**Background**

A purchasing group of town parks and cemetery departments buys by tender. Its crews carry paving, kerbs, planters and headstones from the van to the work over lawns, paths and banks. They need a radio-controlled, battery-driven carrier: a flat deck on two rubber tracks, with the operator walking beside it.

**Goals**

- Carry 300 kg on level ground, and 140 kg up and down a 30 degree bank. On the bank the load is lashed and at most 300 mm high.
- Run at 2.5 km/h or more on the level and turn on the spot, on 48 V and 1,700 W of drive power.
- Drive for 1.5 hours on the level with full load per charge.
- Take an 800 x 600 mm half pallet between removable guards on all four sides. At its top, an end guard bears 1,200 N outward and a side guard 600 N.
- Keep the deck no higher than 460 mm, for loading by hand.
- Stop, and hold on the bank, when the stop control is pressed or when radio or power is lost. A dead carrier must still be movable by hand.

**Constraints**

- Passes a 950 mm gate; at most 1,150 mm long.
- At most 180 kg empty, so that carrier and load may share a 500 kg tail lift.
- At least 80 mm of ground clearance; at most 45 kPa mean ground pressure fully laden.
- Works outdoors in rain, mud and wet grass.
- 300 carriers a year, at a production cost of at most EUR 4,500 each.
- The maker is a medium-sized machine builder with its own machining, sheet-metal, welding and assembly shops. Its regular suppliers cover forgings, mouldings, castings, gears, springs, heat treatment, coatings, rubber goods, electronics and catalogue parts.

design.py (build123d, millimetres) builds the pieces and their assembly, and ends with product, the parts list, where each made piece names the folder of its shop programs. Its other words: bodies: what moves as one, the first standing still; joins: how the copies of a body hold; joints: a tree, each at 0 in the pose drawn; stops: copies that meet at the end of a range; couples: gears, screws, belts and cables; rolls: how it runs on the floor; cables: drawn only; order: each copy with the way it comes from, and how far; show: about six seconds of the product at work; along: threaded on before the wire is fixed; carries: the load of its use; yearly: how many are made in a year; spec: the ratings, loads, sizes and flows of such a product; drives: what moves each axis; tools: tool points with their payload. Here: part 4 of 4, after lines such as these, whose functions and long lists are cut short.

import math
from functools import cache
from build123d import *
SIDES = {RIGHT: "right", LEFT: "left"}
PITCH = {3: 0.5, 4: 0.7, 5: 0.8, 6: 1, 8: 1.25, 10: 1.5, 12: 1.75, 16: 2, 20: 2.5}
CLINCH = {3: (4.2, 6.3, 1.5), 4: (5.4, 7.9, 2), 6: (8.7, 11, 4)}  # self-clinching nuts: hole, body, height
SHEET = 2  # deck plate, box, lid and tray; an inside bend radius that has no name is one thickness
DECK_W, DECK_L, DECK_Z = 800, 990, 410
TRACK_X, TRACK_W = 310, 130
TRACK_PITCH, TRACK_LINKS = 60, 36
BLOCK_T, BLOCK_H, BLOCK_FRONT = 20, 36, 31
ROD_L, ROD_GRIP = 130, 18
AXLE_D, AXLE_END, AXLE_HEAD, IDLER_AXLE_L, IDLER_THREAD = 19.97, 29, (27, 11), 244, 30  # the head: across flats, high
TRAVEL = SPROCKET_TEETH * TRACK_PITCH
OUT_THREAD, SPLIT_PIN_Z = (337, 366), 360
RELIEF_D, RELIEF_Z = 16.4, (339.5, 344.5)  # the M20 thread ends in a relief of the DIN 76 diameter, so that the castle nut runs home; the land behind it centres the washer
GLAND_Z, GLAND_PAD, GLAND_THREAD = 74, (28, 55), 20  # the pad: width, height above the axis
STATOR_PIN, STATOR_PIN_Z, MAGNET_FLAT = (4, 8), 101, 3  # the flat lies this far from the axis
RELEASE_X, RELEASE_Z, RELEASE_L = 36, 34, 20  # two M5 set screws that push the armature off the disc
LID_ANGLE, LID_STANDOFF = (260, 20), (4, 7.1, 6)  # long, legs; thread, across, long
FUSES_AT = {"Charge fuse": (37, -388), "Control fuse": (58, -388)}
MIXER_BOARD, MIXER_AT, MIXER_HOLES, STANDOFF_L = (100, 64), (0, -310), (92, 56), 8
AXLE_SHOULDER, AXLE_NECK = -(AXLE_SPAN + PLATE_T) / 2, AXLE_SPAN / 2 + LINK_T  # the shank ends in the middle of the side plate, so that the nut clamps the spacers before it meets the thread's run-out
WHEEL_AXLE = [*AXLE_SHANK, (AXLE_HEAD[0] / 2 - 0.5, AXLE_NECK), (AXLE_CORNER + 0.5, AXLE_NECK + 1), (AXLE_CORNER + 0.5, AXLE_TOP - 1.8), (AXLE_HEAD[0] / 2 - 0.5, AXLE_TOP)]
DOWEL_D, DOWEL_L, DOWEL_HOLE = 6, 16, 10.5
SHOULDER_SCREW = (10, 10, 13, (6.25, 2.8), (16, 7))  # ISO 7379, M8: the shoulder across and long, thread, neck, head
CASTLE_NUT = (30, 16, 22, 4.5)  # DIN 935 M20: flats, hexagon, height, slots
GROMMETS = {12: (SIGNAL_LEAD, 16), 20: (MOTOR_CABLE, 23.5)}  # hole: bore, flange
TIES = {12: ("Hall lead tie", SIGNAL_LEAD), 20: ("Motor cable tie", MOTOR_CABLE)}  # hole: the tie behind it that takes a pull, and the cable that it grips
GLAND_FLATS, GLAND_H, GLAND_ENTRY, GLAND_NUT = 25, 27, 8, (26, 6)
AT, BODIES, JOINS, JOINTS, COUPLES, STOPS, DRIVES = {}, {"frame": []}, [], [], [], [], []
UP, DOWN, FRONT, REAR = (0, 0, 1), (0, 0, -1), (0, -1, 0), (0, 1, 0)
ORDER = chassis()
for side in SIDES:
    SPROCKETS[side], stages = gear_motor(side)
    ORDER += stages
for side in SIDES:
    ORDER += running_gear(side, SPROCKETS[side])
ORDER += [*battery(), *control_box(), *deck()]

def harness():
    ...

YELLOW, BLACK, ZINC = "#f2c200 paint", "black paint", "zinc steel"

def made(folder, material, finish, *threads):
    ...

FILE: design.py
def bought(name, finish=None, material=None, grams=None, **more):
    return {"bought": name, **{key: value for key, value in (("finish", finish), ("material", material), ("grams", grams)) if value}, **more}


def thread(d, start, end, male=False, pitch=None):
    return {"male": male, "d": d, "pitch": pitch or PITCH[d], "from": list(start), "to": list(end)}


def screw_ends(d, *ends):
    return [thread(d, (0, 0, start), (0, 0, end), True) for start, end in ends]


def switch(name, finish, unit="panel push button 22 mm, latching, flush, 5 A", material="stainless steel 304", grams=4.8):
    return {f"{name} switch": bought(unit, "stainless steel", "stainless steel 304", 28.8, threads=[thread(22, (0, 0, 0), (0, 0, -16), True, 1)]),
            f"{name} button": bought(unit, finish, material, grams),
            f"{name} switch nut": bought("fixing nut M22 x 1 for a push button", "nickel", "nickel brass", 5, threads=[thread(22, (0, 0, 3), (0, 0, 0), pitch=1)])}


S235, S355, DC01, GEAR_STEEL, ALUMINIUM = "mild steel S235", "structural steel S355", "steel DC01", "case-hardening steel 16MnCr5", "aluminium 6061-T6"
MOTOR_SET = "frameless brushless motor 100 x 32, bore 20 with keyway, 12 slots, 10 poles, 48 V 850 W, 2.7 N m at 3000 rpm, with winding thermistor"
BRAKE_UNIT = "slim spring-applied holding brake 4 N m, 24 V 15 W, bore 14, 83 x 19, flange with release holes"
PACK_UNIT = "lithium-ion battery pack 48 V 20 Ah, sealed, with 80 A protection board, thermistor, 60 A fuse and keyed IP67 plug"
CHARGE_UNIT, BREAKER_UNIT = "charge socket GX16 with its nut, 3 pins, 7 A", "two-pole DC circuit breaker 50 A, for a 35 mm DIN rail"

product = {
    "name": "Remote-controlled tracked transport carrier",
    "yearly": 300,
    "pieces": {
        **{f"Side plate {name}": made(f"side_plate_{name}", S355, YELLOW) for name in SIDES.values()},
        **{f"Link plate {name}": made(f"link_plate_{name}", S235, YELLOW) for name in SIDES.values()},
        **{name: made(name.lower().replace(" ", "_"), material, finish) for material, finish, names in (
            (S235, YELLOW, ("Crossmember", "Post", "Tension lug", "Deck end tube", "Deck side tube", "Deck sleeve", "Deck beam", "Deck rib", "Deck lug")),
            (DC01, YELLOW, ("Battery tray", "Control box", "Post well", "Box lid", "Lid angle")),
            (S355, YELLOW, ("Deck plate",)),
            (S235, BLACK, ("End rail", "Side rail", "Drive flange")),
            (S355, BLACK, ("Rail foot",)),
            (S235, "#33373b paint", ("Wheel hub",)),
            (DC01, "#33373b paint", ("Wheel dish",)),
            (DC01, BLACK, ("Battery strap",)),
            (DC01, ZINC, ("Breaker bracket",)),
            (S355, ZINC, ("Short spacer", "Hub spacer", "Idler hub spacer")),
            (S355, "blackened steel", ("Idler spacer",)),
            ("ductile iron", BLACK, ("Idler", "Sprocket")),
            ("aluminium A356", BLACK, ("Inner case", "Outer case")),
            (GEAR_STEEL, "steel", ("Layshaft", "Motor shaft", "First wheel", "Output wheel")),
            ("aluminium 6063-T6", "aluminium", ("Motor housing",)),
            (ALUMINIUM, "aluminium", ("Front shield",)),
            (ALUMINIUM, "#16171a anodised aluminium", ("Rear shield",)),
            (ALUMINIUM, "#1f5c3a anodised aluminium", ("Sensor cap",)),
            ("card", "grey card", ("Case gasket",)),
            ("foam", "black foam", ("Battery pad", "Lid gasket")),
            ("FR4", "green", ("Hall board", "Mixer board"))) for name in names},
        "Wheel axle": made("wheel_axle", "steel C45", ZINC, *screw_ends(16, (WHEEL_AXLE[0][1], AXLE_SHOULDER - 3))),

        "Tension block": made("tension_block", S235, ZINC, thread(12, (-BLOCK_FRONT, 0, BLOCK_T / 2), (ROD_GRIP - BLOCK_FRONT + 1, 0, BLOCK_T / 2))),
        "Idler axle": made("idler_axle", "steel C45", ZINC, *screw_ends(20, *((way * IDLER_AXLE_L / 2, way * (IDLER_AXLE_L / 2 - IDLER_THREAD)) for way in SIDES))),
        "Output shaft": made("output_shaft", "alloy steel 42CrMo4", "steel", *screw_ends(20, (OUT_THREAD[1], RELIEF_Z[1]))),
        "Track": bought(f"rubber track {TRACK_W} x {TRACK_PITCH} x {TRACK_LINKS}, endless belt with steel cores and cords", "black rubber", "rubber", 10500),
        **{f"Bearing {number} {ring} ring": bought(f"BEARING {number}") for number in (6001, 6202, 6203) for ring in ("inner", "outer")},
        **{f"Bearing 6204 {ring} ring": bought("deep groove ball bearing 6204-2RS, 20 x 47 x 14", "steel", "bearing steel 100Cr6", grams) for ring, grams in (("inner", 33), ("outer", 73))},
        **{f"Bearing 6206 {ring} ring": bought("deep groove ball bearing 6206-2RS, 30 x 62 x 16", "steel", "bearing steel 100Cr6", grams) for ring, grams in (("inner", 60), ("outer", 140))},
        **{f"Screw {size}": bought(f"ISO4762 {size}", ZINC) for size in ("M4x25", "M5x80", "M5x90", "M6x16", "M6x25", "M8x65", "M10x25")},
        **{f"Button screw {size}": bought(f"ISO7380 {size}", "blackened steel") for size in ("M3x8", "M4x8", "M6x8", "M8x12")},
        **{f"Lock nut {size}": bought(f"ISO7040 {size}", ZINC) for size in ("M8", "M12", "M16")},
        "Nut M20": bought("ISO4032 M20", ZINC),
        "Release screw": bought(f"ISO4026 M5x{RELEASE_L}", "blackened steel"),
        "Shoulder screw": bought("shoulder screw 10 x 10, M8, ISO 7379, 12.9", "blackened steel", "alloy steel 12.9", 20.4, threads=screw_ends(8, (-SHOULDER_SCREW[3][1], -SHOULDER_SCREW[2]))),
        "Wave washer 6202": bought("wave spring washer for bearing 6202, 34.6 x 29 x 0.4, 60 N", "bright steel", "spring steel", 0.9, flexible=True),
        "Wave washer 6203": bought("wave spring washer for bearing 6203, 39.6 x 33.2 x 0.5, 70 N", "bright steel", "spring steel", 1.4, flexible=True),
        **{f"Washer {size}": bought(f"ISO7089 {size}", ZINC) for size in ("M8", "M16", "M20", "M24")},
        **{f"Clinch nut M{d}": bought(f"CLINCH M{d}") for d in CLINCH},
        "Nylon washer": bought("NYLON M3"),
        "Standoff": bought(f"STANDOFF M3x{STANDOFF_L}"),
        "Lid standoff": bought(f"STANDOFF M{LID_STANDOFF[0]}x{LID_STANDOFF[2]}"),
        "Dowel": bought(f"ISO2338 {DOWEL_D}x{DOWEL_L}"),
        "Stator pin": bought("ISO2338 {}x{}".format(*STATOR_PIN)),
        "Tension rod": bought(f"ROD M12x{ROD_L}", "blackened steel"),
        "Cable gland": bought("cable gland M20 x 1.5, cable 7 to 13 mm, nylon, IP68", "black plastic", "PA6", 12.8, threads=[thread(GLAND_THREAD, (0, 0, 0), (0, 0, -GLAND_ENTRY), True, 1.5)]),
        "Gland nut": bought("locknut M20 x 1.5 for a cable gland, nylon", "black plastic", "PA6", 2, threads=[thread(GLAND_THREAD, (0, 0, 0), (0, 0, GLAND_NUT[1]), pitch=1.5)]),
        "Castle nut": bought("castle nut DIN 935 M20", ZINC, S235, 70, threads=[thread(20, (0, 0, 0), (0, 0, CASTLE_NUT[1]))]),
        "Split pin": bought("split pin for an M20 castle nut, 4 x 36, legs opened", ZINC, S235, 3.5, set=True),
        "Shim": bought("shim ring 15 x 21 x 1, steel, DIN 988", "steel", S235, 1.3),
        "Key 5x5": bought("parallel key DIN6885 A 5 x 5 x 16, steel C45", "bright steel", "steel C45", 2.9),
        "Seat shim": bought("shim ring 37 x 47 x 1, steel, DIN 988", "steel", S235, 5.2),
        "Support ring": bought("shim ring 20 x 28 x 2, steel, DIN 988", "steel", S235, 4.7),
        "Key 6x6": bought("parallel key DIN6885 A 6 x 6 x 25, steel C45", "bright steel", "steel C45", 6.7),
        "Key 8x7x32": bought("parallel key DIN6885 A 8 x 7 x 32, steel C45", "bright steel", "steel C45", 13.3),
        "Key 8x7x50": bought("parallel key DIN6885 A 8 x 7 x 50, steel C45", "bright steel", "steel C45", 21.2),
        "Bore circlip": bought("bore circlip DIN 472 47 x 1.75, groove 49.5 x 1.85", "blackened spring steel", "spring steel", 6.5, flexible=True),
        "Shaft circlip": bought("shaft circlip DIN 471 28 x 1.5, groove 26.6 x 1.6", "blackened spring steel", "spring steel", 2.7, flexible=True),
        "Output seal": bought("rotary shaft seal 30 x 47 x 7, type A, nbr", "black rubber", "rubber", 15.8),
        "Wheel seal": bought("rotary shaft seal 30 x 47 x 7, type AS, nbr", "black rubber", "rubber", 15.8),
        "Motor seal": bought("rotary shaft seal 17 x 30 x 7, type A, nbr", "black rubber", "rubber", 7.4),
        **{f"Grommet {hole}": bought(f"slit rubber grommet for a {hole} mm hole, {hole} x {bore}, 2 mm panel", "black rubber", "rubber", hole // 8, flexible=True) for hole, (bore, _) in GROMMETS.items()},
        "Lead sleeve": bought("rubber cable sleeve 3 x 4.7 x 10", "black rubber", "rubber", 0.1),
        **{name: bought("nylon cable tie, strap 4.8 wide, drawn tight and cut off", "black plastic", "PA6", 0.5) for name, _ in TIES.values()},
        "Stator": bought(MOTOR_SET, "steel", "laminated silicon steel", 840),
        "Stator windings": bought(MOTOR_SET, "copper", "copper", 560),
        "Rotor": bought(MOTOR_SET, "steel", "laminated steel with neodymium magnets", 570),
        "Brake body": bought(BRAKE_UNIT, ZINC, S235, 520),
        "Brake disc": bought(BRAKE_UNIT, "black linings", "steel hub, aluminium disc with linings", 60),
        "Ring magnet": bought("ring magnet 12 x 8 x 3, bore with a flat, 10 poles on its rim, bonded neodymium", "nickel", "neodymium magnet", 1.4),
        "Battery": bought(PACK_UNIT, "black plastic", "ABS", 8000),
        "Battery plug": bought(PACK_UNIT, "black plastic", "PA6-GF30 V0", 45),
        "Motor controller": bought("four-quadrant brushless motor controller 48 V 40 A, with speed loop and regenerative braking, Hall, thermistor and enable inputs, aluminium case", "aluminium", "aluminium", 550),
        "Converter": bought("DC converter module 48 V to 24 V 3 A, fused", "aluminium", "aluminium", 110),
        "Contactor": bought("DC contactor 48 V 100 A with auxiliary contact, coil 24 V 5 W", "black plastic", "PA6-GF30 V0", 220),
        "Precharge resistor": bought("wirewound resistor 100 ohm 25 W, aluminium case", "aluminium", "aluminium", 25),
        "Charge diode": bought("blocking diode module 15 A 100 V", "black plastic", "PA6-GF30 V0", 18),
        **{name: bought("blade fuse 5 A 58 V in a sealed snap-in holder", "black plastic", "PA6-GF30 V0", 10) for name in FUSES_AT},
        "Receiver": bought("radio receiver module 2.4 GHz, 5 V, with failsafe, potted to IP67", "black plastic", "ABS", 18),
        "Voltmeter": bought("LED panel voltmeter 48 x 29, 100 V", "#2a2024 plastic", "ABS", 20),
        "Breaker": bought(BREAKER_UNIT, "white plastic", "PA6 V0", 210),
        "Breaker toggle": bought(BREAKER_UNIT, "#1850c8 plastic", "PA6 V0", 4),
        "Charge socket": bought(CHARGE_UNIT, "nickel", "zinc alloy, nickel plated", 12, threads=[thread(16, (0, 0, -SHEET), (0, 0, 9.5), True, 1)]),
        "Charge socket nut": bought(CHARGE_UNIT, "nickel", "brass, nickel plated", 1.4, threads=[thread(16, (0, 0, 0), (0, 0, 2), pitch=1)]),
        "Dust cap": bought("dust cap for a GX16 socket", "black plastic", "PA6", 2, threads=[thread(16, (0, 0, 2), (0, 0, 9.5), pitch=1)]),
        **switch("Stop", "#e0143c plastic", "emergency stop button 22 mm, red 40 mm palm head, latching, pull to release, normally closed, 5 A", "PA6", 15),
        **switch("Power", "stainless steel"),
    },
    "bodies": BODIES,
    "joins": JOINS,  # every screw in a tapped hole, and each idler nut, also gets medium threadlocker, which is not listed
    "joints": JOINTS,
    "stops": STOPS,
    "couples": COUPLES,
    "drives": DRIVES,
    "rolls": {"along": list(FRONT), "wheels": []},
    "tools": [{"on": "Deck plate-1", "at": [0, 0, DECK_Z], "payload_kg": 300}],
    "carries": [{"on": ["Deck plate-1"], "newtons": 2940}],  # 300 kg on the level, spread over the deck or on four feet; 140 kg on 30 degrees, lashed to the rails 100 uphill of the middle, where it tips at 34
    # 48 V, 40 A (80 A for seconds): battery with its own 60 A fuse, sealed plug, one sheathed cable of 2 x 6 mm2, two-pole 50 A breaker, contactor, both motor controllers. The breaker trips on overload before the fuse blows.
    # Precharge: 100 ohm across the contactor fills the controllers' 4 mF at 0.55 A once the breaker is on. The mixer board waits 2 s before it closes the contactor, and doesn't start if the auxiliary contact shows it welded.
    # Charging, 4 A to 53.3 V, which leaves room for braking current: socket, blocking diode, 5 A charge fuse, breaker, battery. The diode's anode lies on the socket and its cathode on the fuse, so the socket's pins are dead.
    # 24 V, 3 A: breaker, 5 A control fuse, power button, converter, mixer board. The voltmeter hangs on the converter's input. Both 5 A fuses are changed from under the box.
    # 24 V coil rail, 1.5 A: mixer board, stop button (normally closed), both controllers' enable inputs, and contactor coil and both brakes, each on its own transistor. The stop button so cuts both drives in two ways, and drops both brakes.
    # 5 V, 0.1 A: the mixer board's regulator, for its microcontroller and the receiver. Each controller gives 5 V to its Hall board.
    # Each motor: 3 x 4 mm2, the thermistor pair and the brake pair in one cable to its controller's keyed plug, from where the brake pair runs on to the mixer board; a five-wire Hall lead. The controller turns down from 120 C and stops at 140.
    # Each controller: speed, direction, brake and enable from the mixer board, speed pulses back. It holds the set speed downhill and in turns by feeding the battery; the spring brakes drop once the pulses stop, and are held open at half voltage, 4 W each.
    "cables": harness(),
    "order": ORDER,
    "show": [{"move": {"roll": turns * TRAVEL, "right drive": turns * 360, "left drive": turns * 360}, "seconds": 3} for turns in (1.5, 0)],
    "spec": {"grams": 154000, "volts": 48, "watts": 1700,
             "loads": [{"on": "Side rail-1", "newtons": 600, "way": [1, 0, 0]}, {"on": "End rail-1", "newtons": 1200, "way": list(FRONT)}, {"joint": "right drive", "newton_metres": 200}]},
}
